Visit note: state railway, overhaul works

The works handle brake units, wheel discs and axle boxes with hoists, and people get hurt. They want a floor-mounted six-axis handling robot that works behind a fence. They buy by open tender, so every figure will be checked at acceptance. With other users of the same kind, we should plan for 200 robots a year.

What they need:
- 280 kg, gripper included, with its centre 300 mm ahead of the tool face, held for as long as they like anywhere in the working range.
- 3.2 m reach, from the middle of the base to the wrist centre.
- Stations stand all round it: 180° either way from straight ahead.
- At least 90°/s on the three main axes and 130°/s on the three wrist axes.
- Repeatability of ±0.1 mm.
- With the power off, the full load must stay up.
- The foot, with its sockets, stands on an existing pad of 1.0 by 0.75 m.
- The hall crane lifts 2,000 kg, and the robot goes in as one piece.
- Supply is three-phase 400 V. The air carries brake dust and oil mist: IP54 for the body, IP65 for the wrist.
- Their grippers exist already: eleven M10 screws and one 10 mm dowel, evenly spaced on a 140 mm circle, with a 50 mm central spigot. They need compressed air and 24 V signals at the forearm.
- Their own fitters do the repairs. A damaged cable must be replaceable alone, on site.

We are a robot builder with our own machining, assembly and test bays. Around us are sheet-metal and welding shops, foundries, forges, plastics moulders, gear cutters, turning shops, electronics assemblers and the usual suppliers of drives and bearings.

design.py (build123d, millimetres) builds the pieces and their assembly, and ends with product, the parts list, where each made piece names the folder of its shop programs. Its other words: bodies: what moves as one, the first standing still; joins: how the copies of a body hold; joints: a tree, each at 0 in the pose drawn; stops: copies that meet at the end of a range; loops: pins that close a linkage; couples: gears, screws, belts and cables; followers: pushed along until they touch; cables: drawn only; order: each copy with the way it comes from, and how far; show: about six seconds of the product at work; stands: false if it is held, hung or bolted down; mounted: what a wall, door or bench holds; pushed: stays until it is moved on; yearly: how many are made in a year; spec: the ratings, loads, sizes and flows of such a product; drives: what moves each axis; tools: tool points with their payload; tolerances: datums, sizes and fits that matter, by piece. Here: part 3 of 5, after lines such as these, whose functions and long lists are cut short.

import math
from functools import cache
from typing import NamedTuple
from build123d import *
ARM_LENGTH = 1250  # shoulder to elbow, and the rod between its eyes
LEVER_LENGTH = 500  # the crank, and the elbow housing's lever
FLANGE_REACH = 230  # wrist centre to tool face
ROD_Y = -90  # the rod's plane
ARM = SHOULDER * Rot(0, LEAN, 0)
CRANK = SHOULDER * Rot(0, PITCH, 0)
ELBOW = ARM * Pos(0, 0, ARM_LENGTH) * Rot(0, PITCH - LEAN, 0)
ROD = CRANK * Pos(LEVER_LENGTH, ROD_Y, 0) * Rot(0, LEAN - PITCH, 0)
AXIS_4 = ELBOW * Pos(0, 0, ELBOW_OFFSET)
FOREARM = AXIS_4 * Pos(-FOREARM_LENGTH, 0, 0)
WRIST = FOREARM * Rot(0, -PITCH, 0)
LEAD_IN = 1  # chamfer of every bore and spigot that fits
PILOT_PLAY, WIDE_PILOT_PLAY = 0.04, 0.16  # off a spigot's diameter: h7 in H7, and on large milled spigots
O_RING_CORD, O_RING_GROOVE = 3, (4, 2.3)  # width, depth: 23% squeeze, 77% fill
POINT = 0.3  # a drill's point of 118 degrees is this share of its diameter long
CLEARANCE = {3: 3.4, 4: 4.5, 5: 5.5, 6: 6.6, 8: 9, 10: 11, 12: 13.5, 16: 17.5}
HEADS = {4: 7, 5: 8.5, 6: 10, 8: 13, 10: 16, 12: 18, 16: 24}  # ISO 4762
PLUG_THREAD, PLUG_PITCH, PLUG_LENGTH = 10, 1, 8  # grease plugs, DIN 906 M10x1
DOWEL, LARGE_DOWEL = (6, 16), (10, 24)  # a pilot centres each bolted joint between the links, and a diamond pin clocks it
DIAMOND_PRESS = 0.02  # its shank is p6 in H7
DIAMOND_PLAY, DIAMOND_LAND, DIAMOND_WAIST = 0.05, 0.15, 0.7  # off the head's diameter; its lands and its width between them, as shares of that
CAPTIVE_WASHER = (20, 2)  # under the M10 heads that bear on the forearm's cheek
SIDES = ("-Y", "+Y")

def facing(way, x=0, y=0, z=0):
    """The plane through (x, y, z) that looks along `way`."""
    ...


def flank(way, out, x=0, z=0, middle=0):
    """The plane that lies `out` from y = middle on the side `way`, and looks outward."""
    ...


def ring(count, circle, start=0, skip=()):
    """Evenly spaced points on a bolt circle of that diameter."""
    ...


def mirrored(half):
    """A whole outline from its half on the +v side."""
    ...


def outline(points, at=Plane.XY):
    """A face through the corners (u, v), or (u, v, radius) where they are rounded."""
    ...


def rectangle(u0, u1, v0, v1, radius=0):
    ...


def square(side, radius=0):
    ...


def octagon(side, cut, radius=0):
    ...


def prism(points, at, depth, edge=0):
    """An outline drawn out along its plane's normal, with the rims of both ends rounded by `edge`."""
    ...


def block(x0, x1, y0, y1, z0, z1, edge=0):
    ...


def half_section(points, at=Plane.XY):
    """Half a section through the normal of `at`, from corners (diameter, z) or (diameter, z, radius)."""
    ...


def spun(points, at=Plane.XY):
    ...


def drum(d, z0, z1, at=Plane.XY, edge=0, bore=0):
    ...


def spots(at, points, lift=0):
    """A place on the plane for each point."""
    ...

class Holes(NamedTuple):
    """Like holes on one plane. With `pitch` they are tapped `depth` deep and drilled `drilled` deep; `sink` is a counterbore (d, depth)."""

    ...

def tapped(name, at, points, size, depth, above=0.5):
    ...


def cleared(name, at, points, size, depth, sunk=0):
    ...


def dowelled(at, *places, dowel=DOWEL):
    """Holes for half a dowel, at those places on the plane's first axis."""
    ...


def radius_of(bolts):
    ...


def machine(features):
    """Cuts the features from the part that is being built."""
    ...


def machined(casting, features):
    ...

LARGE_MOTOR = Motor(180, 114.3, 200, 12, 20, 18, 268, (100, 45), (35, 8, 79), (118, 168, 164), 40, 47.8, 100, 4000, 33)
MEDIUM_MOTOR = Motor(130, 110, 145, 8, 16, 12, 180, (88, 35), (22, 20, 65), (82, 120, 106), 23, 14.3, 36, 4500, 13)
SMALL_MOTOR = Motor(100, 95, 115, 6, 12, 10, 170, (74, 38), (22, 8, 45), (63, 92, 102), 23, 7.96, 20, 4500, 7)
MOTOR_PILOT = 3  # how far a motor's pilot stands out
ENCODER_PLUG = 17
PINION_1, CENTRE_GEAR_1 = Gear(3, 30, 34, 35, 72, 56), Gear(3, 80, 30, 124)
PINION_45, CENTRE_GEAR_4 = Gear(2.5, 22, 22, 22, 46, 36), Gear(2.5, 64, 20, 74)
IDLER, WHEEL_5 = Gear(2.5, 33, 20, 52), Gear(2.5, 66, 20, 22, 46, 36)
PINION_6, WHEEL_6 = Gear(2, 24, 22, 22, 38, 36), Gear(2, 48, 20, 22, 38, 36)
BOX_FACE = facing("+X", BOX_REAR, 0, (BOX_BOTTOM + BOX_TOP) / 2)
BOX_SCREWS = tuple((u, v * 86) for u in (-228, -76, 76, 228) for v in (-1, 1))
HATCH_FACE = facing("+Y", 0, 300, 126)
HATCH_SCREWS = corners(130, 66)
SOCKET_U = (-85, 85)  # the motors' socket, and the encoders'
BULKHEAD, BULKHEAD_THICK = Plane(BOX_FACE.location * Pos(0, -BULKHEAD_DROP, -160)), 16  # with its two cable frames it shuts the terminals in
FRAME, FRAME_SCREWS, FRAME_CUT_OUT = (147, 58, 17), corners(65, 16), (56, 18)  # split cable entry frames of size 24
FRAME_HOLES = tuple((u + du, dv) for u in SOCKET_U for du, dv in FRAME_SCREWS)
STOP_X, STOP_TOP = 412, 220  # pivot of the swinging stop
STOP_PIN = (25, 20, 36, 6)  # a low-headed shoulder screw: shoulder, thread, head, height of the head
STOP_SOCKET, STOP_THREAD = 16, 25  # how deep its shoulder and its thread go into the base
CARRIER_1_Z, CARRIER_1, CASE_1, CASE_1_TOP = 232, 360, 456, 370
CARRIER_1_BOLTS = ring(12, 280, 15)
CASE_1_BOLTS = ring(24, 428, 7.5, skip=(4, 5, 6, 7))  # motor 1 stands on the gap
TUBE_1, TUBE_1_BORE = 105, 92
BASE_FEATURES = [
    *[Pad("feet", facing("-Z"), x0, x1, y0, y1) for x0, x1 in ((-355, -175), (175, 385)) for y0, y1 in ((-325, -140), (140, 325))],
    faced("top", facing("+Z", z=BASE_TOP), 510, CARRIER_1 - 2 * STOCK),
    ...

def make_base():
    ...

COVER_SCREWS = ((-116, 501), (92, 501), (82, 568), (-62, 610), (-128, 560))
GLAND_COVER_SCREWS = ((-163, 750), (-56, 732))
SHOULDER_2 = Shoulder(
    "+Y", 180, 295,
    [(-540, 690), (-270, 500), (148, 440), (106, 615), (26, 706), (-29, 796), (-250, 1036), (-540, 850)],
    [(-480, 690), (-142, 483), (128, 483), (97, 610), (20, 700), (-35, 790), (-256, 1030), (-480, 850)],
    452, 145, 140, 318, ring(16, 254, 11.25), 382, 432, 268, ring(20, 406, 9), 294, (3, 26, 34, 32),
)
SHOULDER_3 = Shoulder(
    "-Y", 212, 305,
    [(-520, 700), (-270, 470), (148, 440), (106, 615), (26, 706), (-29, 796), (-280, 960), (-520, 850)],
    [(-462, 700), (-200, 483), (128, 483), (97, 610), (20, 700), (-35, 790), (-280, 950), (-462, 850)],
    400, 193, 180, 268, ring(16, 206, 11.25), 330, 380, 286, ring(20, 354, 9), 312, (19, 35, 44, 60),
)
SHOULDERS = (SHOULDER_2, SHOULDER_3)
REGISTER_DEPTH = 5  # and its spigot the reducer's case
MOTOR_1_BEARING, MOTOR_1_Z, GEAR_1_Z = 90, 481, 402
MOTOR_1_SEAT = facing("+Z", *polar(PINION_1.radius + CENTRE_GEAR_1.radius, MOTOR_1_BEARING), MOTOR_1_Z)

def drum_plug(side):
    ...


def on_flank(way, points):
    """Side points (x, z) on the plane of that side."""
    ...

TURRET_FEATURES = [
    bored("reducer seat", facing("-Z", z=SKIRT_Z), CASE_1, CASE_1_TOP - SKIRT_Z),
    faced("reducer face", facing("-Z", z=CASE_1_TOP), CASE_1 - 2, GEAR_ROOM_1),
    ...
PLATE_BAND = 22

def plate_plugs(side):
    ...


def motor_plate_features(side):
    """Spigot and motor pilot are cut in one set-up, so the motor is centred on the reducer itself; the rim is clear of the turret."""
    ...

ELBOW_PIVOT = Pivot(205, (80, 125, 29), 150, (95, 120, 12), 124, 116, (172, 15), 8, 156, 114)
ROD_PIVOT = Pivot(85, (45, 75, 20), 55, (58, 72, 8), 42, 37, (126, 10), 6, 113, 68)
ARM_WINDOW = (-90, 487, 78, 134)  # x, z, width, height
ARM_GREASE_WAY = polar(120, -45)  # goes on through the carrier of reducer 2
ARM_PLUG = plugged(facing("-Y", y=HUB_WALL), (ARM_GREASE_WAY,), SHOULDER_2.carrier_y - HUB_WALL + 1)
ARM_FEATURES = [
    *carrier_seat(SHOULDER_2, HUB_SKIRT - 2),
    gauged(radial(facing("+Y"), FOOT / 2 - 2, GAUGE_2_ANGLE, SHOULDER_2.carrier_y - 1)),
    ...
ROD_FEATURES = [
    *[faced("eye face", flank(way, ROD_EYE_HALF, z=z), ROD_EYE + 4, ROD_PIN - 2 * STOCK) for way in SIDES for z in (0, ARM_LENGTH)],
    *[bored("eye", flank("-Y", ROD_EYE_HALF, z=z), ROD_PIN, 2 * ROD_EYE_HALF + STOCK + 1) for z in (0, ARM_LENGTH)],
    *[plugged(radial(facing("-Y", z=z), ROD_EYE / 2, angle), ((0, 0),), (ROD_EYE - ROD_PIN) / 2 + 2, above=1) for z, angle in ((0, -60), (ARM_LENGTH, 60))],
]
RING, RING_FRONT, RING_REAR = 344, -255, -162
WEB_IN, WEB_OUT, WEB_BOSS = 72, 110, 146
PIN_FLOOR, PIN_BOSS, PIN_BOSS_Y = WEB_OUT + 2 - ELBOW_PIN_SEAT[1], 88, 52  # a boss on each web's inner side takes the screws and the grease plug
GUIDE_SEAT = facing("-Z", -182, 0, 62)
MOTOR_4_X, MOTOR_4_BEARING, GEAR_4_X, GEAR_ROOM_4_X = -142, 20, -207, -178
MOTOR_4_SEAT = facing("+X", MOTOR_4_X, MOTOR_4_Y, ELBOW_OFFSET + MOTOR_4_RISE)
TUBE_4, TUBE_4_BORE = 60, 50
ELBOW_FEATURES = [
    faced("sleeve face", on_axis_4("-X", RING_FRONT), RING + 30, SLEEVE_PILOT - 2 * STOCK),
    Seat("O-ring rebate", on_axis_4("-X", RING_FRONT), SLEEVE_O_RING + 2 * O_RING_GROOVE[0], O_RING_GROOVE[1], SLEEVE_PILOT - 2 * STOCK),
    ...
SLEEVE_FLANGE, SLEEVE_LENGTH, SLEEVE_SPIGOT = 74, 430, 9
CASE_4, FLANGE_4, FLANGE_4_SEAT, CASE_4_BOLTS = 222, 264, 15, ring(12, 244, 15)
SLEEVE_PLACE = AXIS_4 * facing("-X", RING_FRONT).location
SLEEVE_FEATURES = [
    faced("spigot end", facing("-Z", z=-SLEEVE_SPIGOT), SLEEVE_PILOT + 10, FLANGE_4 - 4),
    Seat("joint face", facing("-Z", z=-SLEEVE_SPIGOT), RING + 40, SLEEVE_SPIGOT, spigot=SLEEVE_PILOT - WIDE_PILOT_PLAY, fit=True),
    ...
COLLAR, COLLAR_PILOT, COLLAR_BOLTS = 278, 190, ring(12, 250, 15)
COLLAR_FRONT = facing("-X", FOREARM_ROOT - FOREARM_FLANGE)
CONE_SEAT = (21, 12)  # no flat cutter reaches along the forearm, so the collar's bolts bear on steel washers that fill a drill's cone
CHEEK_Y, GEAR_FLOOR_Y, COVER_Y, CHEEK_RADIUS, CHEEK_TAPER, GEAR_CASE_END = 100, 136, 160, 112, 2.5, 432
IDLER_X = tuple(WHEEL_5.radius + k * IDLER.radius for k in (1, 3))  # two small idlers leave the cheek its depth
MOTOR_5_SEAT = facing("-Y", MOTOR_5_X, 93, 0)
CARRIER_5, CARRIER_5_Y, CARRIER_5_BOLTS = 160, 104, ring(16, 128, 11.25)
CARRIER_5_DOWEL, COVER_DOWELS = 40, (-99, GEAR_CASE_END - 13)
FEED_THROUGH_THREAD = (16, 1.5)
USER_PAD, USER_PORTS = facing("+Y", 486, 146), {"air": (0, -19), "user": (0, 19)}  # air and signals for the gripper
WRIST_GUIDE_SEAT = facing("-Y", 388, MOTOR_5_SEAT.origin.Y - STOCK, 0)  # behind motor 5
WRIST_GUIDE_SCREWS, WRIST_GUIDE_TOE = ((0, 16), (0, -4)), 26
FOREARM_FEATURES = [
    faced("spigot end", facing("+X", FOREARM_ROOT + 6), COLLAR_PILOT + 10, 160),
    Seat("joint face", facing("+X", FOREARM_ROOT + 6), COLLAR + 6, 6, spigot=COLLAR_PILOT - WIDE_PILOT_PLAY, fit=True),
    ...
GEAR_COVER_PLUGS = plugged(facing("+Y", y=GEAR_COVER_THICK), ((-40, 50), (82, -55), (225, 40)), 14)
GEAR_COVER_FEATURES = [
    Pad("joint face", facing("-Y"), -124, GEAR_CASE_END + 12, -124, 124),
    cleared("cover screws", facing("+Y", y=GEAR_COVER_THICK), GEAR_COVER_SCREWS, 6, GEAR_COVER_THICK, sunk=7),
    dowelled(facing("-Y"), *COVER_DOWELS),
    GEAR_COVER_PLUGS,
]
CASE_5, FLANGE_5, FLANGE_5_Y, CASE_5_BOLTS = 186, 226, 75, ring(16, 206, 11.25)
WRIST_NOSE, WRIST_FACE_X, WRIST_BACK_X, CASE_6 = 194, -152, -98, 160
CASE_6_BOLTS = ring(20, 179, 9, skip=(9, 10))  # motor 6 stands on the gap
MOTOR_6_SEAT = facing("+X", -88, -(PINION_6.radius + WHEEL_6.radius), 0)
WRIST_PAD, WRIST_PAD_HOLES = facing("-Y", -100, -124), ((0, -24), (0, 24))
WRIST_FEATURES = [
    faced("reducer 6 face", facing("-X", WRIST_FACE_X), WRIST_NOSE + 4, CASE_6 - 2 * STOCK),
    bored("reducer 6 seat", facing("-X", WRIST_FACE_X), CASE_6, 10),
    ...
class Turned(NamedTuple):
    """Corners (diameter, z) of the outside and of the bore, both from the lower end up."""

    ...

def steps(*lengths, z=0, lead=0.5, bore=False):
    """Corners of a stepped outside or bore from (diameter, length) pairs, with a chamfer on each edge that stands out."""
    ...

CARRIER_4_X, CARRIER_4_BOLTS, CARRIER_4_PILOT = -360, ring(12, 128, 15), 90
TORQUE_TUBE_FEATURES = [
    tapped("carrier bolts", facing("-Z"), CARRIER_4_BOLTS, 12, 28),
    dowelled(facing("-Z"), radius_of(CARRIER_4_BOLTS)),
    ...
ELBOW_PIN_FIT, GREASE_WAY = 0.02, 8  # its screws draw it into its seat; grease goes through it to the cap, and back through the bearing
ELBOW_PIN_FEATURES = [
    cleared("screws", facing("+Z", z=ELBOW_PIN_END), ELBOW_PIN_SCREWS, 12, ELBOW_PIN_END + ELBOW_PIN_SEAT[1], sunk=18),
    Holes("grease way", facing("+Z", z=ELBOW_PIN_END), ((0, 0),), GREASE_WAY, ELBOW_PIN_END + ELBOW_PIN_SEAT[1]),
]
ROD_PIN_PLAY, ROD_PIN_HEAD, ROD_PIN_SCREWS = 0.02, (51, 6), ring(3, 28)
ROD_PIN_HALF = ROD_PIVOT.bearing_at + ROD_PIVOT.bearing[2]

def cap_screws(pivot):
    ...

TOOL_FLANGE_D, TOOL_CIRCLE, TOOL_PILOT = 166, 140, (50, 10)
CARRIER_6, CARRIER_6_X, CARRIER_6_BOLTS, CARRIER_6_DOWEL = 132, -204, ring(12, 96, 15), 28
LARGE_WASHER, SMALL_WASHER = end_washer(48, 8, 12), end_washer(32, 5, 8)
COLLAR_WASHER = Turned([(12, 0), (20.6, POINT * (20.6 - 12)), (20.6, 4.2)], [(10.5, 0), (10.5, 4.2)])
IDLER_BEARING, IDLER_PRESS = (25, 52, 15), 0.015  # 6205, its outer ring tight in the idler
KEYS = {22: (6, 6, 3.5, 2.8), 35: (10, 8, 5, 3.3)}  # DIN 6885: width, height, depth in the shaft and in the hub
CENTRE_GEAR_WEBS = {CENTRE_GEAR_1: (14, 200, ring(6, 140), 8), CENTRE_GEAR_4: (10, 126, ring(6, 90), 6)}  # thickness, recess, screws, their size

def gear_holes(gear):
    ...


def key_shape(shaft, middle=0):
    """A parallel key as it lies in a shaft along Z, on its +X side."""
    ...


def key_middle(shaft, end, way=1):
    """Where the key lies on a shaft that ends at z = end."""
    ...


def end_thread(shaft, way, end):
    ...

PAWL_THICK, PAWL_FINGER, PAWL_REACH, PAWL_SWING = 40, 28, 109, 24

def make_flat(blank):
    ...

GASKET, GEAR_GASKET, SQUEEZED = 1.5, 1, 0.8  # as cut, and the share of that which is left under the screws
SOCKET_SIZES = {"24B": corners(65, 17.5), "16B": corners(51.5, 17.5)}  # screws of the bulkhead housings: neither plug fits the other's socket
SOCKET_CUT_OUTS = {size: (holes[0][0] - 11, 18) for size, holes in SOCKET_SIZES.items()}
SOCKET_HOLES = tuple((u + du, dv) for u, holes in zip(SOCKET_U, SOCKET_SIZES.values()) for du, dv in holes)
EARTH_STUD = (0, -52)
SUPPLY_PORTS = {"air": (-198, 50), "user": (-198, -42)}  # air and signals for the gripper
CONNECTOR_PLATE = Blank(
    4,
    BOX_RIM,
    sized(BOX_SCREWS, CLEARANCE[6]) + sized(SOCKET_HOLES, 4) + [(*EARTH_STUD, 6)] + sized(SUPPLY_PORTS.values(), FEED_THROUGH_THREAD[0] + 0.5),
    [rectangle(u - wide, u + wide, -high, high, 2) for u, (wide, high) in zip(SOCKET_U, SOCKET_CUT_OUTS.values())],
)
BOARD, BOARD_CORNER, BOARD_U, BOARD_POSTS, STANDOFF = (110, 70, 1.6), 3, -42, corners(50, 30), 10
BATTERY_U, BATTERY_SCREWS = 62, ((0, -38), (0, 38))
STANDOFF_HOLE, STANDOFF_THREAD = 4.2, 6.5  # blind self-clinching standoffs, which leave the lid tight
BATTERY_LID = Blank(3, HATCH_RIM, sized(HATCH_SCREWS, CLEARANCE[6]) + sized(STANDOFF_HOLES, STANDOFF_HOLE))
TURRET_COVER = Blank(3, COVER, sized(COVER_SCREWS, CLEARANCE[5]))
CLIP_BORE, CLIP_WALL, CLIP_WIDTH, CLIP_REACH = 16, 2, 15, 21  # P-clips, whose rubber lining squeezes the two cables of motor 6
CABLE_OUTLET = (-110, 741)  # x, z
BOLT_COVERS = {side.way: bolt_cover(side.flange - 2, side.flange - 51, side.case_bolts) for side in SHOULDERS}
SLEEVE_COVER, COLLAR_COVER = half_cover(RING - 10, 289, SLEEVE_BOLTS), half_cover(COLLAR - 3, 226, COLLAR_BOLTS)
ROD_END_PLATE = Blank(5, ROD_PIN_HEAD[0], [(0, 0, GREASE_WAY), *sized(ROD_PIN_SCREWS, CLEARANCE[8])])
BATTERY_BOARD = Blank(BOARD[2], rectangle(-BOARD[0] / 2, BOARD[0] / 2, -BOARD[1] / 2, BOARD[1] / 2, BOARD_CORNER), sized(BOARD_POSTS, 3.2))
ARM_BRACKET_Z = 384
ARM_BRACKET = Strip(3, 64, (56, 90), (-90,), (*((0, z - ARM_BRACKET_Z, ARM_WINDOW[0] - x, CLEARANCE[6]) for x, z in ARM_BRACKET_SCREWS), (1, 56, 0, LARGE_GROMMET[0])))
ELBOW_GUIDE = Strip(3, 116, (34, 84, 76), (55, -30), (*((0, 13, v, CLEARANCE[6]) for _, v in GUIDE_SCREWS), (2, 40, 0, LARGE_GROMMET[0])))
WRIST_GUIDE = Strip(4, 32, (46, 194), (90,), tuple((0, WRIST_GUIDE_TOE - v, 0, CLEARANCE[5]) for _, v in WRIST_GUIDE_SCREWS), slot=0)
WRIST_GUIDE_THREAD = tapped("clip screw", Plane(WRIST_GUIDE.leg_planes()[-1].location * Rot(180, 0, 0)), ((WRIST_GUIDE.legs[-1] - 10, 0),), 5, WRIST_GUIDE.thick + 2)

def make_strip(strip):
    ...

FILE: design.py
def make_collar_bolt_cover():
    return make_flat(COLLAR_COVER)


def make_battery_board():
    return make_flat(BATTERY_BOARD)


def make_arm_cable_bracket():
    return make_strip(ARM_BRACKET)


def make_elbow_cable_guide():
    return make_strip(ELBOW_GUIDE)


def make_wrist_cable_guide():
    return machined(make_strip(WRIST_GUIDE), [WRIST_GUIDE_THREAD])


# ---------------------------------------------------------------- bought: motors
AIR = 0.5  # between the parts of a bought unit that turn in one another
AIR_GAP, WINDING_HEAD, BRAKE_WALL = 1, 6, 4  # the stators are wound tooth by tooth, which leaves room for a wide rotor


def o_ring_groove(bore, at):
    return drum(bore + 2 * O_RING_GROOVE[0], -O_RING_GROOVE[1], 1, at, bore=bore)


def motor_rooms(motor):
    """(bore, outside, z0, z1) of what the frame holds."""
    d, side, body, (bore, outside, length) = motor.shaft[0] + 5, motor.side, motor.body, motor.stator
    brake = -0.72 * body
    return {
        "bearing": (d, 0.46 * side, -0.1 * side, 0),
        "stator": (bore, outside, brake + BRAKE_WALL, brake + BRAKE_WALL + length),
        "brake": (d + 2 * AIR, 0.74 * side, -0.97 * body + 0.1 * side, brake),
        "encoder": (10 + 2 * AIR, 0.62 * motor.cap[0], -body - motor.cap[1] + 8, -body - 4),
    }


def motor_bearings(motor):
    """Where the front and the rear bearing sit."""
    return [Pos(0, 0, -3), Pos(0, 0, 0.1 * motor.side - 0.98 * motor.body)]


def sockets(motor):
    """The faces that the power plug and the encoder plug are screwed onto."""
    large = motor is LARGE_MOTOR
    power = facing("-Y", 0, -motor.side / 2 - (14 if large else 5), 1.3 * motor.plug - motor.body)
    return power, facing("-Y", 0, -motor.cap[0] / 2 - 5 if large else power.origin.Y, -motor.body - motor.cap[1] / 2)


def make_motor_frame(motor):
    rooms, cut = motor_rooms(motor), motor.side / 6
    with BuildPart() as frame:
        extrude(outline(octagon(motor.side, cut / 4, 2)), motor.flange, dir=(0, 0, -1))
        add(spun([(0, 0), *steps((motor.pilot - PILOT_PLAY, MOTOR_PILOT + 1), z=-1)[1:], (0, MOTOR_PILOT)][1:] + [(0, -0.5)]))
        add(prism(octagon(motor.side - 2, cut, 3), facing("-Z", z=1 - motor.flange), motor.body - motor.flange + 1, edge=1.5))
        add(prism(octagon(motor.side, cut / 2, 2), facing("-Z", z=-0.76 * motor.body), 0.12 * motor.body, edge=1))  # rear shield
        add(prism(octagon(motor.cap[0], motor.cap[0] / 7, 6), facing("-Z", z=5 - motor.body), motor.cap[1] + 5, edge=4))
        for place in spots(Plane.XY, motor.holes):
            add([drum(HEADS[motor.screw] + 5, -motor.body - 1, -motor.flange).moved(place), drum(CLEARANCE[motor.screw], -motor.body, 1).moved(place)], mode=Mode.SUBTRACT)
        for at, thread in zip(sockets(motor), (motor.plug, ENCODER_PLUG)):
            add([prism(square(thread + 8, 3), at, at.origin.Y + motor.cap[0] / 2 - 3), drum(thread, 0, 10, at)])
        for name in ("stator", "brake", "encoder"):
            add(drum(*rooms[name][1:]), mode=Mode.SUBTRACT)
        add([drum(*rooms["bearing"][1:]).moved(place) for place in motor_bearings(motor)], mode=Mode.SUBTRACT)
        add(drum(rooms["bearing"][0] + 2 * AIR, -motor.body - 5, 10), mode=Mode.SUBTRACT)
        if motor is not SMALL_MOTOR:  # the small flange has no room for a groove, and is bedded in sealant
            add(o_ring_groove(motor_o_ring(motor), Plane.XY), mode=Mode.SUBTRACT)
    return frame.part


def motor_o_ring(motor):
    return round(motor.pilot + 5)


def make_motor_part(motor, name):
    bore, outside, z0, z1 = motor_rooms(motor)[name]
    return make_ring(bore, outside, z1 - z0, z0)

def make_motor_rotor(motor):
    (d, shoulder, end), rooms = motor.shaft, motor_rooms(motor)
    bore, _, z0, z1 = rooms["stator"]
    journal, tail, core = rooms["bearing"][0] - 0.1, rooms["encoder"][2] + 2, bore - 2 * AIR_GAP
    with BuildPart() as rotor:
        revolve(half_section(Turned(steps((10, -motor.body - 2 - tail), (journal, z0 + WINDING_HEAD + 2 + motor.body), (core, z1 - z0 - 2 * WINDING_HEAD), (journal, shoulder - z1 + WINDING_HEAD), (d - 0.02, end - shoulder), z=tail)).section), Axis.Z)
        add([drum(round(0.3 * (core - journal)), z0, z1, facing("+Z", *spot)) for spot in ring(8, round(0.46 * (core + journal)))], mode=Mode.SUBTRACT)  # they keep its inertia low
        add(key_shape(d, key_middle(d, end)), mode=Mode.SUBTRACT)
        machine([end_thread(d, "+Z", end)])
    return rotor.part


def plug_outlet(thread):
    """Where the cable leaves an angled plug, along +X."""
    return Vector(0.9 * thread + 14, 0, 16 + 0.45 * thread)


def make_plug(thread):
    """A keyed, angled round plug with a coupling nut."""
    end = plug_outlet(thread)
    with BuildPart() as plug:
        add(drum(thread + 7, 0, 15, edge=1.5))
        add(drum(0.92 * thread, 14, end.Z + 0.47 * thread, edge=0.2 * thread))
        add(drum(0.8 * thread, 0, end.X, facing("+X", z=end.Z), edge=1.5))
        add(drum(thread, -1, 10.5), mode=Mode.SUBTRACT)
    return plug.part


# ---------------------------------------------------------------- bought: cycloidal reducers
class Reducer(NamedTuple):
    """z runs into the unit from the carrier's face. Each part is a half section and its holes.

     Their discs."""

    kind: str
    ratio: int
    torque: float  # rated, N m
    case: tuple
    carrier: tuple
    input: tuple
    collar: tuple  # keeps the input in the carrier: outside, from, to
    bearing: tuple  # the two main bearings: bore, outside, width, and where each starts
    o_ring: tuple  # of the case: bore, and the face whose groove it lies in
    face_rings: dict  # bores of the O-rings in the carrier's face, which shut in its bolt holes
    kg: tuple  # of case, carrier, input and one main bearing

    @property
    def name(self):
        return f"{self.kind} reducer {self.ratio}:1, {self.torque} N m"


def hollow(bore, *lengths, z=0):
    outside = steps(*lengths, z=z, lead=LEAD_IN)
    return [*outside, (bore, outside[-1][1]), (bore, z)]


def gear_screws(gear, z):
    _, _, screws, size = CENTRE_GEAR_WEBS[gear]
    return tapped("gear screws", facing("+Z", z=z), screws, size, 2 * size)


CASE_1_END, GEAR_1_SEAT, GEAR_4_SEAT = CASE_1_TOP - CARRIER_1_Z, GEAR_1_Z - CARRIER_1_Z, GEAR_4_X - CARRIER_4_X
FLANGE_4_Z, FLANGE_5_Z, FLANGE_6_Z = RING_FRONT - FLANGE_4_SEAT - CARRIER_4_X, CARRIER_5_Y - FLANGE_5_Y, WRIST_FACE_X - CARRIER_6_X
WHEEL_5_Z, WHEEL_6_Z = -55, 90  # outer faces of the wheels on their input shafts
CARRIER_FACE = facing("-Z")

REDUCER_1 = Reducer(  # its bearings allow a tilting moment of 30 kN m, and twice that in a stop; stretched out with the load it bears 22
    "hollow cycloidal", 58, 4900,
    (hollow(CARRIER_1 + 2 * AIR, (CASE_1 - PILOT_PLAY, CASE_1_END - 12), z=12), [tapped("turret", facing("+Z", z=CASE_1_END), CASE_1_BOLTS, 12, 26), dowelled(facing("+Z", z=CASE_1_END), radius_of(CASE_1_BOLTS), dowel=LARGE_DOWEL)]),
    (hollow(156, (CARRIER_1 - PILOT_PLAY, CASE_1_END - 4)), [cleared("base", facing("+Z", z=CASE_1_END - 4), CARRIER_1_BOLTS, 16, CASE_1_END - 4, sunk=19), dowelled(CARRIER_FACE, radius_of(CARRIER_1_BOLTS), dowel=LARGE_DOWEL)]),
    (hollow(TUBE_1 + 6, (156 - 2 * AIR, GEAR_1_SEAT - 30), (CENTRE_GEAR_1.bore - PILOT_PLAY, 6), z=30), [gear_screws(CENTRE_GEAR_1, GEAR_1_SEAT)]),
    (176, 62, 80),
    (320, 400, 38, 18, 90),
    (402, facing("+Z", z=CASE_1_END)),
    {"face": 326},
    (40, 63, 7, 7.5),
)


def shoulder_reducer(side, ratio, torque, face_rings, kg, *grease_ways):
    """Its input gear is keyed on the motor's shaft, which alone centres it: in the carrier it has 0.5 of play all round."""
    start, flange, end, top = side.hub_y + 7 - side.carrier_y, side.flange_y - side.carrier_y, side.plate_y - side.carrier_y, 148
    motor, bore, floor = end + side.plate[3], side.carrier + 2 * AIR, end - REGISTER_DEPTH - 1
    outside = steps((side.case - PILOT_PLAY, flange - start), (side.flange - 0.5, end - flange), z=start, lead=LEAD_IN)
    port = Plane(side.at(side.carrier_y).location.inverse() * drum_plug(side).location)
    return Reducer(
        "cycloidal", ratio, torque,
        (
            [*outside, (side.register + 2 * LEAD_IN, end), (side.register, end - LEAD_IN), (side.register, floor), (bore, floor), (bore, start)],
            [cleared("turret", facing("+Z", z=end), side.case_bolts, 12, end - flange), dowelled(facing("-Z", z=flange), radius_of(side.case_bolts), dowel=LARGE_DOWEL), Holes("grease way", port, ((0, 0),), GREASE_WAY, (side.drum - bore) / 2 + 9)],
        ),
        (
            [(0, 0), *steps((side.carrier - PILOT_PLAY, top), lead=LEAD_IN), (58, top), (58, 40), (0, 40)],
            [cleared("link", facing("+Z", z=top), side.carrier_bolts, 16, top, sunk=17), dowelled(CARRIER_FACE, radius_of(side.carrier_bolts), dowel=LARGE_DOWEL), Holes("grease ways", CARRIER_FACE, grease_ways, GREASE_WAY, top + 1)],
        ),
        ([(0, 40 + AIR), *steps((58 - 2 * AIR, motor - 49 - AIR), z=40 + AIR), (37, motor - 9), (35, motor - 10), (35, motor - 82), (0, motor - 82)], []),
        (76, 46, 60),
        (side.carrier - 26, side.carrier + 34, 20, start + 6, end - 32),
        (side.register + 10, facing("+Z", z=end)),
        face_rings,
        kg,
    )


REDUCER_2 = shoulder_reducer(SHOULDER_2, 236, 9800, {"face": 288}, (40, 65, 2, 3.5), ARM_GREASE_WAY)
REDUCER_3 = shoulder_reducer(SHOULDER_3, 201, 7600, {"face": 238, "inner": 166}, (31, 48, 2.2, 2.9))
REDUCER_4 = Reducer(
    "hollow cycloidal", 48, 1800,
    (hollow(165, (CASE_4 - PILOT_PLAY, FLANGE_4_Z - 5), (FLANGE_4, 25), z=5), [cleared("sleeve", facing("+Z", z=FLANGE_4_Z + 25), CASE_4_BOLTS, 10, 25), dowelled(facing("-Z", z=FLANGE_4_Z), radius_of(CASE_4_BOLTS))]),
    (hollow(CARRIER_4_PILOT, (164, 110)), [cleared("torque tube", facing("+Z", z=110), CARRIER_4_BOLTS, 12, 110, sunk=13), dowelled(CARRIER_FACE, radius_of(CARRIER_4_BOLTS))]),
    (hollow(TUBE_4 + 3, (CARRIER_4_PILOT - 2 * AIR, GEAR_4_SEAT - 34), (106, 18), (CENTRE_GEAR_4.bore - PILOT_PLAY, 5), z=16), [gear_screws(CENTRE_GEAR_4, GEAR_4_SEAT)]),
    (104, 48, 60),
    (152, 198, 15, 11, 88),
    (225, facing("-Z", z=FLANGE_4_Z)),
    {},  # its carrier lies inside the sealed sleeve
    (14, 10, 3.5, 1.2),
)
REDUCER_5 = Reducer(
    "cycloidal", 47, 1800,
    (
        [*steps((FLANGE_5, FLANGE_5_Z - 7), (CASE_5 - PILOT_PLAY, 80), z=7, lead=LEAD_IN)[:-2], (CASE_5 - PILOT_PLAY, 116, 6), (0, 116), (0, 108), (CARRIER_5 + 2 * AIR, 108), (CARRIER_5 + 2 * AIR, 7)],
        [cleared("wrist body", facing("-Z", z=7), CASE_5_BOLTS, 8, FLANGE_5_Z - 7, sunk=9), dowelled(facing("+Z", z=FLANGE_5_Z), radius_of(CASE_5_BOLTS))],
    ),
    ([(46, 0), *steps((CARRIER_5 - PILOT_PLAY, 100), lead=LEAD_IN), (31, 100), (31, 4), (46, 4)], [tapped("forearm", CARRIER_FACE, CARRIER_5_BOLTS, 10, 22), dowelled(CARRIER_FACE, CARRIER_5_DOWEL)]),
    (Turned(steps((WHEEL_5.bore - 0.02, WHEEL_5.length - 1), (31 - 2 * AIR, 116), z=WHEEL_5_Z + 1)).section, [end_thread(22, "-Z", WHEEL_5_Z + 1)]),
    (47, 52, 64),
    (144, 176, 14, 34, 82),
    (),  # its case is closed
    {"face": 144},
    (7, 12, 0.8, 0.7),
)
REDUCER_6 = Reducer(
    "cycloidal", 56, 780,
    (
        hollow(CARRIER_6 + 2 * AIR, (TOOL_FLANGE_D + 1, 18), (WRIST_NOSE, FLANGE_6_Z - 22), (CASE_6 - PILOT_PLAY, 8), z=4),
        [cleared("wrist body", facing("-Z", z=22), CASE_6_BOLTS, 6, FLANGE_6_Z - 22, sunk=7), dowelled(facing("+Z", z=FLANGE_6_Z), radius_of(CASE_6_BOLTS))],
    ),
    ([(0, 0), *steps((CARRIER_6 - PILOT_PLAY, 58), lead=LEAD_IN), (42, 58), (42, 49), (31, 49), (31, 10), (0, 10)], [cleared("tool flange", facing("+Z", z=58), CARRIER_6_BOLTS, 10, 58, sunk=11), dowelled(CARRIER_FACE, CARRIER_6_DOWEL)]),
    (Turned(steps((31 - 2 * AIR, WHEEL_6_Z - WHEEL_6.length - 10 - AIR), (WHEEL_6.bore - 0.02, WHEEL_6.length - 1), z=10 + AIR)).section, [end_thread(22, "+Z", WHEEL_6_Z - 1)]),
    (47, 24, 36),
    (120, 150, 11, 9, 40),
    (163, facing("+Z", z=FLANGE_6_Z)),
    {"face": 114},
    (4, 4.4, 0.4, 0.45),
)
INPUT_KEYS = {REDUCER_5.name: key_middle(22, WHEEL_5_Z + 1, -1), REDUCER_6.name: key_middle(22, WHEEL_6_Z - 1)}


def make_reducer_part(reducer, name):
    section, holes = getattr(reducer, name)
    bore, outside, width, *starts = reducer.bearing
    with BuildPart() as part:
        revolve(half_section(section), Axis.Z)
        if name != "input":
            play = AIR * (name == "carrier")
            add([drum(outside, z - play, z + width + play, bore=bore - 2 * play) for z in starts], mode=Mode.SUBTRACT)
        if name == "input":
            add(drum(*reducer.collar, bore=reducer.collar[0] - 24))
        if name == "carrier":
            add(drum(reducer.collar[0] + 2 * AIR, reducer.collar[1] - AIR, reducer.collar[2] + AIR), mode=Mode.SUBTRACT)
            for ring_bore in reducer.face_rings.values():
                add(o_ring_groove(ring_bore, CARRIER_FACE), mode=Mode.SUBTRACT)
        if name == "case" and reducer.o_ring:
            add(o_ring_groove(*reducer.o_ring), mode=Mode.SUBTRACT)
        if name == "input" and reducer.name in INPUT_KEYS:
            add(key_shape(22, INPUT_KEYS[reducer.name]), mode=Mode.SUBTRACT)
        if name == "input" and (reducer is REDUCER_2 or reducer is REDUCER_3):
            add(block(0, 35 / 2 + KEYS[35][3], -KEYS[35][0] / 2, KEYS[35][0] / 2, section[-1][1] + 2, 220), mode=Mode.SUBTRACT)
        machine(holes)
    return part.part


# ---------------------------------------------------------------- bought: bearings, seals and small parts
def make_ring(bore, outside, width, z=0):
    with BuildPart() as part:
        revolve(half_section(rectangle(bore, outside, z, z + width)), Axis.Z)
    return part.part


TAPER = 0.4


def make_race(bearing, outer, taper=0.0, parting=0):
    """One ring of a rolling bearing, with the rolling elements up to the diameter `parting`, else half of them; a tapered one narrows toward +Z."""
    bore, outside, width = bearing
    middle, lean = (parting or (bore + outside) / 2) + (0.1 if outer else -0.1), taper * width
    d = outside if outer else bore
    with BuildPart() as race:
        revolve(half_section([(d, 0, 0.5), (middle + lean, 0), (middle - lean, width), (d, width, 0.5)]), Axis.Z)
    return race.part


CIRCLIP_GAP = 15  # degrees


def make_circlip(clip):
    with BuildPart() as part:
        revolve(half_section(rectangle(clip.groove, clip.rim, 0, clip.thick)), Axis.Z, 360 - CIRCLIP_GAP)
    return part.part


def make_lip_seal(seal):
    shaft, outside, width = seal
    with BuildPart() as part:
        revolve(half_section([(outside, 0), (outside, width), (outside - 4, width), (outside - 4, 2), (shaft + 6, 2), (shaft + 4, width - 1), (shaft, width - 2), (shaft + 2, 0)]), Axis.Z)
    return part.part


def make_o_ring(bore):
    with BuildPart() as part:
        Torus((bore + O_RING_CORD) / 2, O_RING_CORD / 2)
    return part.part


def hexagon(across):
    return list(ring(6, 2 * across / math.sqrt(3)))


def hex_socket(across, z, depth):
    return prism(hexagon(across), facing("-Z", z=z), depth)


@cache
def make_screw(standard, size, length):
    """The face that bears on the work is z = 0."""
    if standard == "ISO10644":
        with BuildPart() as screw:
            add(make_screw("ISO4762", size, length).moved(Pos(0, 0, CAPTIVE_WASHER[1])))
            add(drum(CAPTIVE_WASHER[0], 0, CAPTIVE_WASHER[1]))
        return screw.part
    head, high = {"ISO4762": (HEADS.get(size), size), "ISO7380": (1.75 * size + (size < 6) * 0.75, 0.55 * size), "ISO7045": (5.6, 2.4), "ISO10642": (2.24 * size, 0)}[standard]
    crown = {"ISO4762": [(head, 0), (head, 0.9 * high), (0.88 * head, high)], "ISO10642": [(head, 0)]}.get(standard, [(head, 0), (head, 0.15 * high), (0.8 * head, 0.65 * high), (0.45 * head, high)])
    with BuildPart() as screw:
        revolve(half_section([(0, -length), (size - 1, -length), (size, 0.5 - length), (size, 0 if high else -0.62 * size), *crown, (0, high)]), Axis.Z)
        add(hex_socket((0.8 if standard == "ISO4762" else 0.6) * size, high, 0.5 * (high or size)), mode=Mode.SUBTRACT)
    return screw.part


def make_grease_plug():
    with BuildPart() as plug:
        add(drum(PLUG_THREAD, -PLUG_LENGTH, 0))
        add(hex_socket(5, 0, 4), mode=Mode.SUBTRACT)
    return plug.part


def make_dowel(d, length):
    with BuildPart() as dowel:
        revolve(half_section(Turned(steps((d, length), lead=d / 10)).section), Axis.Z)
    return dowel.part


def make_diamond_pin(d, length):
    """Its round shank is pressed in. Its head bears by two lands on Y, and gives way along X, toward the pilot."""
    shank, land, waist = length / 2 + 1, DIAMOND_LAND * d / 2, DIAMOND_WAIST * d / 2
    with BuildPart() as pin:
        revolve(half_section(Turned(steps((d + DIAMOND_PRESS, shank), (d - DIAMOND_PLAY, length - shank), lead=d / 10)).section), Axis.Z)
        for side in (-1, 1):
            relief = [(side * u, v) for u, v in mirrored([(waist, 0), (land, d / 2), (d, d / 2)])]
            extrude(outline(relief, facing("+Z", z=shank)), length, dir=(0, 0, 1), mode=Mode.SUBTRACT)
    return pin.part


STOP_SHOULDER = STOP_SOCKET + PAWL_THICK - STOP_PIN[3]


def make_stop_pin():
    """Its shoulder stands on z = 0."""
    shoulder, thread, head, high = STOP_PIN
    with BuildPart() as pin:
        revolve(half_section(Turned(steps((thread, STOP_THREAD), (shoulder - 0.06, STOP_SHOULDER), (head, high), z=-STOP_THREAD)).section), Axis.Z)
        add(hex_socket(12, STOP_SHOULDER + high, 8), mode=Mode.SUBTRACT)
    return pin.part


BUFFER = (42, 28, 10)  # diameter, height, length of its M10 stud


def make_buffer(d, high, stud):
    with BuildPart() as buffer:
        revolve(half_section([(0, -stud), (10, -stud), (10, 0), (d, 0), (d - high / 7, high, high / 3.5), (0, high)]), Axis.Z)
    return buffer.part


def make_grommet(hole, bore, sheet):
    with BuildPart() as grommet:
        revolve(half_section(hollow(bore, (hole + 1.9, 2), (hole, sheet), (hole + 6, 2.5), z=-2)), Axis.Z)
    return grommet.part


def make_cable_clip():
    """Its screw stands at the origin, and the cables run along X."""
    radius = CLIP_BORE / 2 + CLIP_WALL
    toe, near, far = -CLIP_WIDTH / 2, CLIP_REACH - radius, CLIP_REACH + radius
    with BuildPart() as clip:
        extrude(outline([(toe, 0), (far, 0, radius), (far, 2 * radius, radius), (near, 2 * radius, radius), (near, CLIP_WALL, 1), (toe, CLIP_WALL)], facing("+X")), CLIP_WIDTH / 2, both=True)
        add([drum(CLIP_BORE, -CLIP_WIDTH, CLIP_WIDTH, facing("+X", 0, CLIP_REACH, radius)), drum(CLEARANCE[5], -1, CLIP_WALL + 1)], mode=Mode.SUBTRACT)
    return clip.part


def make_gland():
    with BuildPart() as gland:
        revolve(half_section([(7, -8), (12, -8), (12, 5.5), (16.8, 5.5), (16.8, 17), (12, 22), (7, 22)]), Axis.Z)
        extrude(outline(hexagon(15)), 3.5, dir=(0, 0, 1))
        add(drum(7, -1, 4), mode=Mode.SUBTRACT)
    return gland.part


def make_standoff():
    with BuildPart() as standoff:
        add(drum(STANDOFF_HOLE, 0, STANDOFF))
        add(drum(STANDOFF_HOLE + 0.09, 0, BATTERY_LID.thick))
        add(drum(3, STANDOFF - STANDOFF_THREAD, STANDOFF), mode=Mode.SUBTRACT)
    return standoff.part


LUG_THICK, LUG_BARREL = 1, (11, 14)  # how far the barrel stands from the screw, and how high


def make_earth_lug():
    with BuildPart() as lug:
        extrude(outline(rectangle(-5.5, LUG_BARREL[0] + 3, -5.5, 5.5, 4)), LUG_THICK, dir=(0, 0, 1))
        add(drum(5.5, 0, LUG_BARREL[1], facing("+Z", LUG_BARREL[0])))
        add(drum(6.4, -1, 2), mode=Mode.SUBTRACT)
    return lug.part


def make_earth_nut():
    with BuildPart() as nut:
        extrude(outline(hexagon(10)), 5.2, dir=(0, 0, 1))
        add(spun([(0, 5), (9.4, 5), (8, 7), (0, 7)]))
        add(drum(6, -1, 8), mode=Mode.SUBTRACT)
    return nut.part


def make_socket(size):
    """A bulkhead housing with its insert; it comes with a flange gasket that covers its screw holes."""
    u, v = SOCKET_CUT_OUTS[size]
    with BuildPart() as socket:
        extrude(outline(rectangle(-u - 16, u + 16, -22.5, 22.5, 4)), 4, dir=(0, 0, 1))
        extrude(outline(rectangle(-u - 6, u + 6, -21.5, 21.5, 5)), 28, dir=(0, 0, 1))
        extrude(outline(rectangle(1 - u, u - 1, 1 - v, v - 1, 3)), 16, dir=(0, 0, -1))
        extrude(outline(rectangle(-u, u, -v, v, 3), facing("+Z", z=14)), 15, dir=(0, 0, 1), mode=Mode.SUBTRACT)
        machine([cleared("screws", facing("+Z", z=4), SOCKET_SIZES[size], 4, 4)])
    return socket.part


LEADS = {  # by cable frame: the diameter of each lead and its place; (motor, 0) is a motor's power cable, (motor, 1) its encoder's
    0: {(3, 0): (16, -28, 0), (1, 0): (16, -10, 0), (4, 0): (10, 5, 0), (5, 0): (10, 17, 0), (6, 0): (10, 29, 0), (2, 0): (16, 44, 0), "air": (10, -46, 9), "user": (8, -46, -9)},
    1: {**{(k, 1): (7, u, 0) for k, u in zip((3, 1, 4, 5, 6, 2), range(-30, 31, 12))}, "battery": (4, 34, 11)},
}


def make_cable_frame(which):
    """With its gasket, and a slit rubber insert round each lead."""
    with BuildPart() as frame:
        extrude(outline(rectangle(-FRAME[0] / 2, FRAME[0] / 2, -FRAME[1] / 2, FRAME[1] / 2, 5)), FRAME[2], dir=(0, 0, 1))
        add([drum(d, -1, FRAME[2] + 1, facing("+Z", u, v)) for d, u, v in LEADS[which].values()], mode=Mode.SUBTRACT)
        machine([cleared("screws", facing("+Z", z=FRAME[2]), FRAME_SCREWS, 5, FRAME[2])])
    return frame.part


FEED_THROUGH_LENGTH, LOCK_NUT = 16, (24, 8)


def make_feed_through(barrel, bore):
    """A coupling or a socket on a thread that goes through a wall."""
    with BuildPart() as fitting:
        revolve(half_section(Turned(steps((FEED_THROUGH_THREAD[0], FEED_THROUGH_LENGTH), (barrel, 40), z=-FEED_THROUGH_LENGTH)).section), Axis.Z)
        extrude(outline(hexagon(22)), 14, dir=(0, 0, 1))
        add(drum(bore, 25, 41), mode=Mode.SUBTRACT)
    return fitting.part


def make_lock_nut():
    with BuildPart() as nut:
        extrude(outline(hexagon(LOCK_NUT[0])), LOCK_NUT[1], dir=(0, 0, 1))
        add(drum(FEED_THROUGH_THREAD[0], -1, LOCK_NUT[1] + 1), mode=Mode.SUBTRACT)
    return nut.part


def make_battery():
    """A C-size lithium cell in its holder, with a lead and a keyed plug."""
    with BuildPart() as battery:
        extrude(outline(rectangle(-16, 16, -44, 44, 5)), 3, dir=(0, 0, 1))
        add(block(-15, 15, -30, 30, 1, 16, edge=1))
        add(drum(26, -26, 26, facing("+Y", z=17), edge=1))
        machine([cleared("screws", facing("+Z", z=3), BATTERY_SCREWS, 3, 3)])
    return battery.part


# ---------------------------------------------------------------- where things stand
FLIP = Rot(180, 0, 0)
SHOULDER_MOTOR = {side.way: side.at(side.plate_y + side.plate[3]) for side in SHOULDERS}
MOTOR_SEATS = {  # each looks from the casting to its motor
    1: MOTOR_1_SEAT.location,
    2: SHOULDER_MOTOR["+Y"].location,
    3: SHOULDER_MOTOR["-Y"].location,
    4: ELBOW * MOTOR_4_SEAT.location,
    5: FOREARM * MOTOR_5_SEAT.location,
    6: WRIST * MOTOR_6_SEAT.location,
}
MOTORS = {1: LARGE_MOTOR, 2: LARGE_MOTOR, 3: LARGE_MOTOR, 4: MEDIUM_MOTOR, 5: MEDIUM_MOTOR, 6: SMALL_MOTOR}
LARGE, MEDIUM, SMALL = (1, 2, 3), (4, 5), (6,)
SOCKET_TURN = {1: -90, 2: -90, 3: 0, 4: 0, 5: -90, 6: 0}
PLUG_TURN = {1: (90, 0), 2: (135, 180), 3: (135, 180), 4: (0, 0), 5: (90, 140), 6: (80, 55)}  # power, encoder
FRAMES = {k: seat * Rot(0, 180, 0) * Rot(0, 0, SOCKET_TURN[k]) for k, seat in MOTOR_SEATS.items()}
PLUGS = {k: [FRAMES[k] * at.location * Rot(0, 0, turn) for at, turn in zip(sockets(MOTORS[k]), PLUG_TURN[k])] for k in MOTORS}

REDUCERS = {1: REDUCER_1, 2: REDUCER_2, 3: REDUCER_3, 4: REDUCER_4, 5: REDUCER_5, 6: REDUCER_6}
UNITS = {
    1: Pos(0, 0, CARRIER_1_Z),
    2: SHOULDER_2.at(SHOULDER_2.carrier_y).location,
    3: SHOULDER_3.at(SHOULDER_3.carrier_y).location,
    4: AXIS_4 * facing("+X", CARRIER_4_X).location,
    5: WRIST * facing("-Y", y=CARRIER_5_Y).location,
    6: WRIST * facing("+X", CARRIER_6_X).location,
}
CARRIERS = {**UNITS, 2: ARM * flank("+Y", SHOULDER_2.carrier_y).location, 3: CRANK * flank("-Y", SHOULDER_3.carrier_y).location, 5: FOREARM * facing("-Y", y=CARRIER_5_Y).location}

# in each stage a tooth of one gear points at a gap of the other
PINIONS = {1: PINION_1, 4: PINION_45, 5: PINION_45, 6: PINION_6}
WHEELS = {1: CENTRE_GEAR_1, 4: CENTRE_GEAR_4, 5: WHEEL_5, 6: WHEEL_6}
PINION_TURN = {1: MOTOR_1_BEARING + 180, 2: 0, 3: 0, 4: MOTOR_4_BEARING + 180, 5: 180, 6: 0}
WHEEL_TURN = {k: bearing + 180 / WHEELS[k].teeth for k, bearing in {1: MOTOR_1_BEARING, 4: MOTOR_4_BEARING, 5: 0, 6: 180}.items()}
ROTORS = {k: seat * Rot(0, 0, PINION_TURN[k]) * FLIP for k, seat in MOTOR_SEATS.items()}
INPUTS = {k: unit * Rot(0, 0, WHEEL_TURN.get(k, 0)) for k, unit in {**UNITS, 5: CARRIERS[5]}.items()}
PINION_PLACES = {k: ROTORS[k] * Pos(0, 0, MOTORS[k].shaft[1] + gear.length) * FLIP for k, gear in PINIONS.items()}
WHEEL_PLACES = {1: INPUTS[1] * Pos(0, 0, GEAR_1_SEAT), 4: INPUTS[4] * Pos(0, 0, GEAR_4_SEAT), 5: INPUTS[5] * Pos(0, 0, WHEEL_5_Z), 6: INPUTS[6] * Pos(0, 0, WHEEL_6_Z) * FLIP}
IDLER_PLACES = [FOREARM * facing("-Y", x, CARRIER_5_Y - WHEEL_5_Z).location * Rot(0, 0, 180) for x in IDLER_X]
IDLER_PIN_PLACES = [FOREARM * facing("+Y", x, GEAR_FLOOR_Y - 1).location for x in IDLER_X]
IDLER_RACES = [pin * Pos(0, 0, 6) for pin in IDLER_PIN_PLACES]
SMALL_WASHERS = [*(place * FLIP for place in (PINION_PLACES[4], PINION_PLACES[5], PINION_PLACES[6], WHEEL_PLACES[5], WHEEL_PLACES[6])), *(race * Pos(0, 0, IDLER_BEARING[2]) for race in IDLER_RACES)]
SMALL_WASHER_TOPS = [place * Pos(0, 0, SMALL_WASHER.outside[-1][1]) for place in SMALL_WASHERS]
LARGE_KEYS = [ROTORS[k] * Pos(0, 0, key_middle(35, LARGE_MOTOR.shaft[2])) for k in LARGE]
SMALL_KEYS = [*(ROTORS[k] * Pos(0, 0, key_middle(22, MOTORS[k].shaft[2])) for k in (4, 5, 6)), *(INPUTS[k] * Pos(0, 0, INPUT_KEYS[REDUCERS[k].name]) for k in (5, 6))]

ELBOW_EARS = [ARM * flank(way, 0, z=ARM_LENGTH).location for way in SIDES]
ELBOW_PINS = [ELBOW * flank(way, WEB_OUT + 2).location for way in SIDES]
ROD_EARS = [link * flank(way, 0, LEVER_LENGTH, middle=ROD_Y).location for link in (CRANK, ELBOW) for way in SIDES]
ROD_END_PLATES = [ear * Pos(0, 0, -ROD_PIN_HALF) * FLIP for ear in ROD_EARS[::2]]
PLATES = {k: side.at(side.plate_y).location for k, side in ((2, SHOULDER_2), (3, SHOULDER_3))}
TORQUE_TUBE_PLACE = AXIS_4 * facing("-X", CARRIER_4_X).location
GEAR_COVER_PLACE = FOREARM * Pos(0, COVER_Y + SQUEEZED * GEAR_GASKET, 0)
TOOL = WRIST * facing("+X", -FLANGE_REACH).location
CONNECTOR_PLACE, LID_PLACE = BOX_FACE.offset(SQUEEZED * GASKET).location, HATCH_FACE.offset(SQUEEZED * GASKET).location
EARTH_PLACE = CONNECTOR_PLACE * Pos(*EARTH_STUD) * FLIP
SOCKET_PLACES = [CONNECTOR_PLACE * Pos(u, 0, CONNECTOR_PLATE.thick) for u in SOCKET_U]
FRAME_PLACES = [BULKHEAD.location * Pos(u, 0) for u in SOCKET_U]
FEED_THROUGHS = {lead: [CONNECTOR_PLACE * Pos(*SUPPLY_PORTS[lead], CONNECTOR_PLATE.thick), FOREARM * USER_PAD.location * Pos(*port)] for lead, port in USER_PORTS.items()}
BOARD_PLACE = LID_PLACE * Pos(BOARD_U, 0, BATTERY_LID.thick - STANDOFF) * FLIP
BATTERY_PLACE = LID_PLACE * Pos(BATTERY_U, 0, BATTERY_LID.thick - STANDOFF) * FLIP
COVER_PLACES = [facing("-Y", y=SHOULDER_2.outside + TURRET_COVER.thick).location, facing("-Y", y=-SHOULDER_3.outside).location]
ARM_BRACKET_PLACE = ARM * Plane((ARM_WINDOW[0], -128, ARM_BRACKET_Z), x_dir=(0, 0, 1), z_dir=(0, -1, 0)).location
ELBOW_GUIDE_PLACE = ELBOW * GUIDE_SEAT.location * Pos(-13, 0, 0)
WRIST_GUIDE_PLACE = FOREARM * WRIST_GUIDE_SEAT.location * Pos(0, WRIST_GUIDE_TOE, 0) * Rot(0, 0, -90)
CLIP_LEAN = 40  # the first clip points the cables forward, over the cap of motor 5
CLIP_PLACES = {
    "forearm": WRIST_GUIDE_PLACE * spots(WRIST_GUIDE_THREAD.at, WRIST_GUIDE_THREAD.points)[0] * Rot(0, 0, CLIP_LEAN),
    "wrist": WRIST * spots(WRIST_PAD, WRIST_PAD_HOLES)[1] * Rot(0, 0, 180),
}
GUIDES = {"lower arm": (ARM_BRACKET_PLACE, ARM_BRACKET), "elbow housing": (ELBOW_GUIDE_PLACE, ELBOW_GUIDE)}
EYES = {body: place * strip.leg_planes()[-1].location * Pos(*strip.holes[-1][1:3]) for body, (place, strip) in GUIDES.items()}
GROMMETS = [flank(side.way, side.outside, *CABLE_OUTLET).location for side in SHOULDERS]
HALF_COVERS = {"Sleeve bolt cover": (SLEEVE_PLACE * Pos(0, 0, SLEEVE_FLANGE), SLEEVE_COVER), "Collar bolt cover": (FOREARM * COLLAR_FRONT.location, COLLAR_COVER)}

BOLT_COVER_PLACES = [(PLATES[2] * Pos(0, 0, PLATE_BAND), BOLT_COVERS["+Y"]), (PLATES[3] * Pos(0, 0, PLATE_BAND), BOLT_COVERS["-Y"]), *((place * Rot(0, 0, turn), cover) for place, cover in HALF_COVERS.values() for turn in (-15, 165))]
PAWL_PLACE = Pos(STOP_X, 0, STOP_TOP)
COLLAR_WASHERS = spots(Plane(FOREARM * COLLAR_FRONT.location), COLLAR_BOLTS, -CONE_SEAT[1] - POINT * (CONE_SEAT[0] - COLLAR_WASHER.outside[0][0]))


def placed(link, holes, lift=None):
    """A place in each hole, on the floor of its counterbore."""
    return [link * place for place in spots(holes.at, holes.points, -holes.sink[1] if lift is None else lift)]


def named(features, name):
    return next(feature for feature in features if feature.name == name)


def on(place, points, z):
    return [place * Pos(u, v, z) for u, v in points]


def race_places(ears, pivot):
    """Tapered rollers in X arrangement: each cone's large end is inward."""
    return [ear * Pos(0, 0, pivot.bearing_at) for ear in ears]


def main_bearings(k):
    return [UNITS[k] * Pos(0, 0, z) * make_ring(*REDUCERS[k].bearing[:3]) for z in REDUCERS[k].bearing[3:]]


def reducer_o_ring(k):
    bore, at = REDUCERS[k].o_ring
    return UNITS[k] * at.offset(-O_RING_GROOVE[1] / 2).location * make_o_ring(bore)


def face_o_ring(k, which):
    return CARRIERS[k] * Pos(0, 0, O_RING_GROOVE[1] / 2) * make_o_ring(REDUCERS[k].face_rings[which])


def seal_places(ears, pivot):
    """The lip points away from the bearing: it keeps dirt out, and lets old grease go."""
    return [ear * Pos(0, 0, pivot.seal_at + pivot.seal[2]) * FLIP for ear in ears]


def dowel_places(link, features, name="dowels"):
    holes = named(features, name)
    return placed(link, holes, -holes.depth)


def reducer_dowels(axes):
    return {f"Reducer {k} {part}": dowel_places(places[k], getattr(REDUCERS[k], part)[1]) for k in axes for part, places in (("case", UNITS), ("carrier", CARRIERS))}


def plugs_of(link, features):
    return [place for holes in features if holes.name == "plug holes" for place in placed(link, holes)]


def shim_places(ears, pivot):
    return [place * Pos(0, 0, pivot.bearing[2]) for place in race_places(ears, pivot)]


def case_bolts(k):
    return placed(UNITS[k], REDUCERS[k].case[1][0])


def carrier_bolts(k):
    return placed(CARRIERS[k], REDUCERS[k].carrier[1][0])


def motor_screws(axes):
    return [place for k in axes for place in on(MOTOR_SEATS[k], MOTORS[k].holes, MOTORS[k].flange)]


def cover_screws(points):
    return [place for side in SHOULDERS for place in spots(flank(side.way, side.outside + TURRET_COVER.thick), on_flank(side.way, points))]


def cap_screw_places(ears, pivot):
    return [place for ear in ears for place in placed(ear * Pos(0, 0, pivot.face), cap_screws(pivot), -pivot.screw)]


# All screws go in with thread locker, which also seals them; those that carry a link are class 12.9, and their threads are in iron or steel.
# At a friction of 0.15 each reducer's bolt circles hold 1.3 times their drive's peak torque or more.
SCREWS = {  # standard, size, length, places
    "Base carrier bolt": ("ISO4762", 16, 140, carrier_bolts(1)),
    "Turret bolt": ("ISO4762", 12, 55, placed(Location(), named(TURRET_FEATURES, "reducer bolts"))),
    "Centre gear 1 screw": ("ISO4762", 8, 25, placed(WHEEL_PLACES[1], gear_holes(CENTRE_GEAR_1)[0])),
    "Large motor screw": ("ISO4762", 12, 35, motor_screws(LARGE)),
    "Large end screw": ("ISO10642", 12, 30, [PINION_PLACES[1] * FLIP * Pos(0, 0, LARGE_WASHER.outside[-1][1])]),
    "Arm carrier bolt": ("ISO4762", 16, 160, carrier_bolts(2)),
    "Crank carrier bolt": ("ISO4762", 16, 160, carrier_bolts(3)),
    "Axis 2 plate bolt": ("ISO4762", 12, 60, placed(PLATES[2], named(motor_plate_features(SHOULDER_2), "reducer bolts"))),
    "Axis 3 plate bolt": ("ISO4762", 12, 60, placed(PLATES[3], named(motor_plate_features(SHOULDER_3), "reducer bolts"))),
    "Bolt cover screw": ("ISO7380", 4, 8, [screw for place, cover in BOLT_COVER_PLACES for screw in on(place, [hole[:2] for hole in cover.holes if hole[2] == CLEARANCE[4]], cover.thick)]),
    "Elbow pin screw": ("ISO4762", 12, 100, [place for pin in ELBOW_PINS for place in placed(pin, ELBOW_PIN_FEATURES[0])]),
    "Elbow cap screw": ("ISO4762", 8, 20, cap_screw_places(ELBOW_EARS, ELBOW_PIVOT)),
    "Rod cap screw": ("ISO4762", 6, 16, cap_screw_places(ROD_EARS, ROD_PIVOT)),
    "Rod pin screw": ("ISO4762", 8, 20, [place for plate in ROD_END_PLATES for place in on(plate, ROD_PIN_SCREWS, ROD_END_PLATE.thick)]),
    "Sleeve bolt": ("ISO4762", 10, 80, placed(SLEEVE_PLACE, named(SLEEVE_FEATURES, "sleeve bolts"))),
    "Reducer 4 case bolt": ("ISO4762", 10, 45, case_bolts(4)),
    "Torque tube bolt": ("ISO4762", 12, 120, carrier_bolts(4)),
    "Centre gear 4 screw": ("ISO4762", 6, 20, placed(WHEEL_PLACES[4], gear_holes(CENTRE_GEAR_4)[0])),
    "Medium motor screw": ("ISO4762", 8, 25, motor_screws(MEDIUM)),
    "Collar bolt": ("ISO4762", 10, 40, [place * Pos(0, 0, COLLAR_WASHER.outside[-1][1]) for place in COLLAR_WASHERS]),
    "Cheek bolt": ("ISO10644", 10, 40, placed(FOREARM, named(FOREARM_FEATURES, "carrier bolts"))),
    "Reducer 5 case bolt": ("ISO4762", 8, 25, case_bolts(5)),
    "Gear cover screw": ("ISO4762", 6, 20, placed(GEAR_COVER_PLACE, named(GEAR_COVER_FEATURES, "cover screws"))),
    "Reducer 6 case screw": ("ISO4762", 6, 35, case_bolts(6)),
    "Tool flange bolt": ("ISO4762", 10, 60, carrier_bolts(6)),
    "Small motor screw": ("ISO4762", 6, 20, motor_screws(SMALL)),
    "Small end screw": ("ISO10642", 8, 20, SMALL_WASHER_TOPS[: -len(IDLER_X)]),
    "Idler screw": ("ISO10642", 8, 60, SMALL_WASHER_TOPS[-len(IDLER_X) :]),
    "Connector plate screw": ("ISO4762", 6, 16, on(CONNECTOR_PLACE, BOX_SCREWS, CONNECTOR_PLATE.thick)),
    "Socket screw": ("ISO4762", 4, 8, on(CONNECTOR_PLACE, SOCKET_HOLES, CONNECTOR_PLATE.thick + 4)),
    "Cable frame screw": ("ISO4762", 5, 25, on(BULKHEAD.location, FRAME_HOLES, FRAME[2])),
    "Earth screw": ("ISO4762", 6, 16, on(CONNECTOR_PLACE, [EARTH_STUD], CONNECTOR_PLATE.thick)),
    "Battery lid screw": ("ISO7380", 6, 16, on(LID_PLACE, HATCH_SCREWS, BATTERY_LID.thick)),
    "Board screw": ("ISO7045", 3, 6, on(BOARD_PLACE, BOARD_POSTS, BOARD[2])),
    "Battery screw": ("ISO7045", 3, 8, on(BATTERY_PLACE, BATTERY_SCREWS, 3)),
    "Turret cover screw": ("ISO7380", 5, 10, cover_screws(COVER_SCREWS)),
    "Cable cover screw": ("ISO7380", 5, 10, cover_screws(GLAND_COVER_SCREWS)),
    "Arm bracket screw": ("ISO4762", 6, 12, placed(ARM, named(ARM_FEATURES, "bracket screws"), ARM_BRACKET.thick)),
    "Elbow guide screw": ("ISO4762", 6, 12, placed(ELBOW, named(ELBOW_FEATURES, "guide screws"), ELBOW_GUIDE.thick)),
    "Wrist guide screw": ("ISO4762", 5, 12, placed(FOREARM, named(FOREARM_FEATURES, "guide screws"), WRIST_GUIDE.thick)),
    "Clip screw, thread lock": ("ISO4762", 5, 8, [place * Pos(0, 0, CLIP_WALL) for place in CLIP_PLACES.values()]),
}
GREASE_PLUGS = {  # by the piece that they are screwed into
    "Base": plugs_of(Location(), BASE_FEATURES),
    "Turret": plugs_of(Location(), TURRET_FEATURES),
    "Axis 2 motor plate": placed(PLATES[2], plate_plugs(SHOULDER_2)),
    "Axis 3 motor plate": placed(PLATES[3], plate_plugs(SHOULDER_3)),
    "Lower arm": placed(ARM, ARM_PLUG),
    "Rod": plugs_of(ROD, ROD_FEATURES),
    "Elbow housing": plugs_of(ELBOW, ELBOW_FEATURES) + [ELBOW * flank(way, PIN_BOSS_Y).location * FLIP for way in SIDES],
    "Sleeve": plugs_of(SLEEVE_PLACE, SLEEVE_FEATURES),
    "Gear cover": placed(GEAR_COVER_PLACE, GEAR_COVER_PLUGS),
    "Wrist body": plugs_of(WRIST, WRIST_FEATURES),
}
COVER_PINS = dowel_places(FOREARM, FOREARM_FEATURES, "cover dowels")
DOWELS = {  # by the piece that they are pressed into
    "Dowel": {"Forearm": COVER_PINS[:1]},
    "Large diamond pin": reducer_dowels(LARGE),
    "Diamond pin": {
        **reducer_dowels(MEDIUM + SMALL),
        "Elbow housing": dowel_places(ELBOW, ELBOW_FEATURES),
        "Torque tube": dowel_places(TORQUE_TUBE_PLACE, TORQUE_TUBE_FEATURES, "collar dowel"),
        "Forearm": COVER_PINS[1:],
    },
}


def copies(piece, places):
    return [place * piece for place in places]


def screws(name):
    *size, places = SCREWS[name]
    return copies(make_screw(*size), places)


def motor_parts(name, axes):
    motor = MOTORS[axes[0]]
    if name == "rotor":
        return copies(make_motor_rotor(motor), [ROTORS[k] for k in axes])
    if name == "bearing":
        return copies(make_motor_part(motor, name), [FRAMES[k] * place for k in axes for place in motor_bearings(motor)])
    return copies(make_motor_frame(motor) if name == "frame" else make_motor_part(motor, name), [FRAMES[k] for k in axes])


def motor_o_rings(axes):
    return copies(make_o_ring(motor_o_ring(MOTORS[axes[0]])), [FRAMES[k] * Pos(0, 0, -O_RING_GROOVE[1] / 2) for k in axes])


if __name__ == "__main__":
    assembly = Compound(
        children=[
            Location() * make_base(),  # Base-1
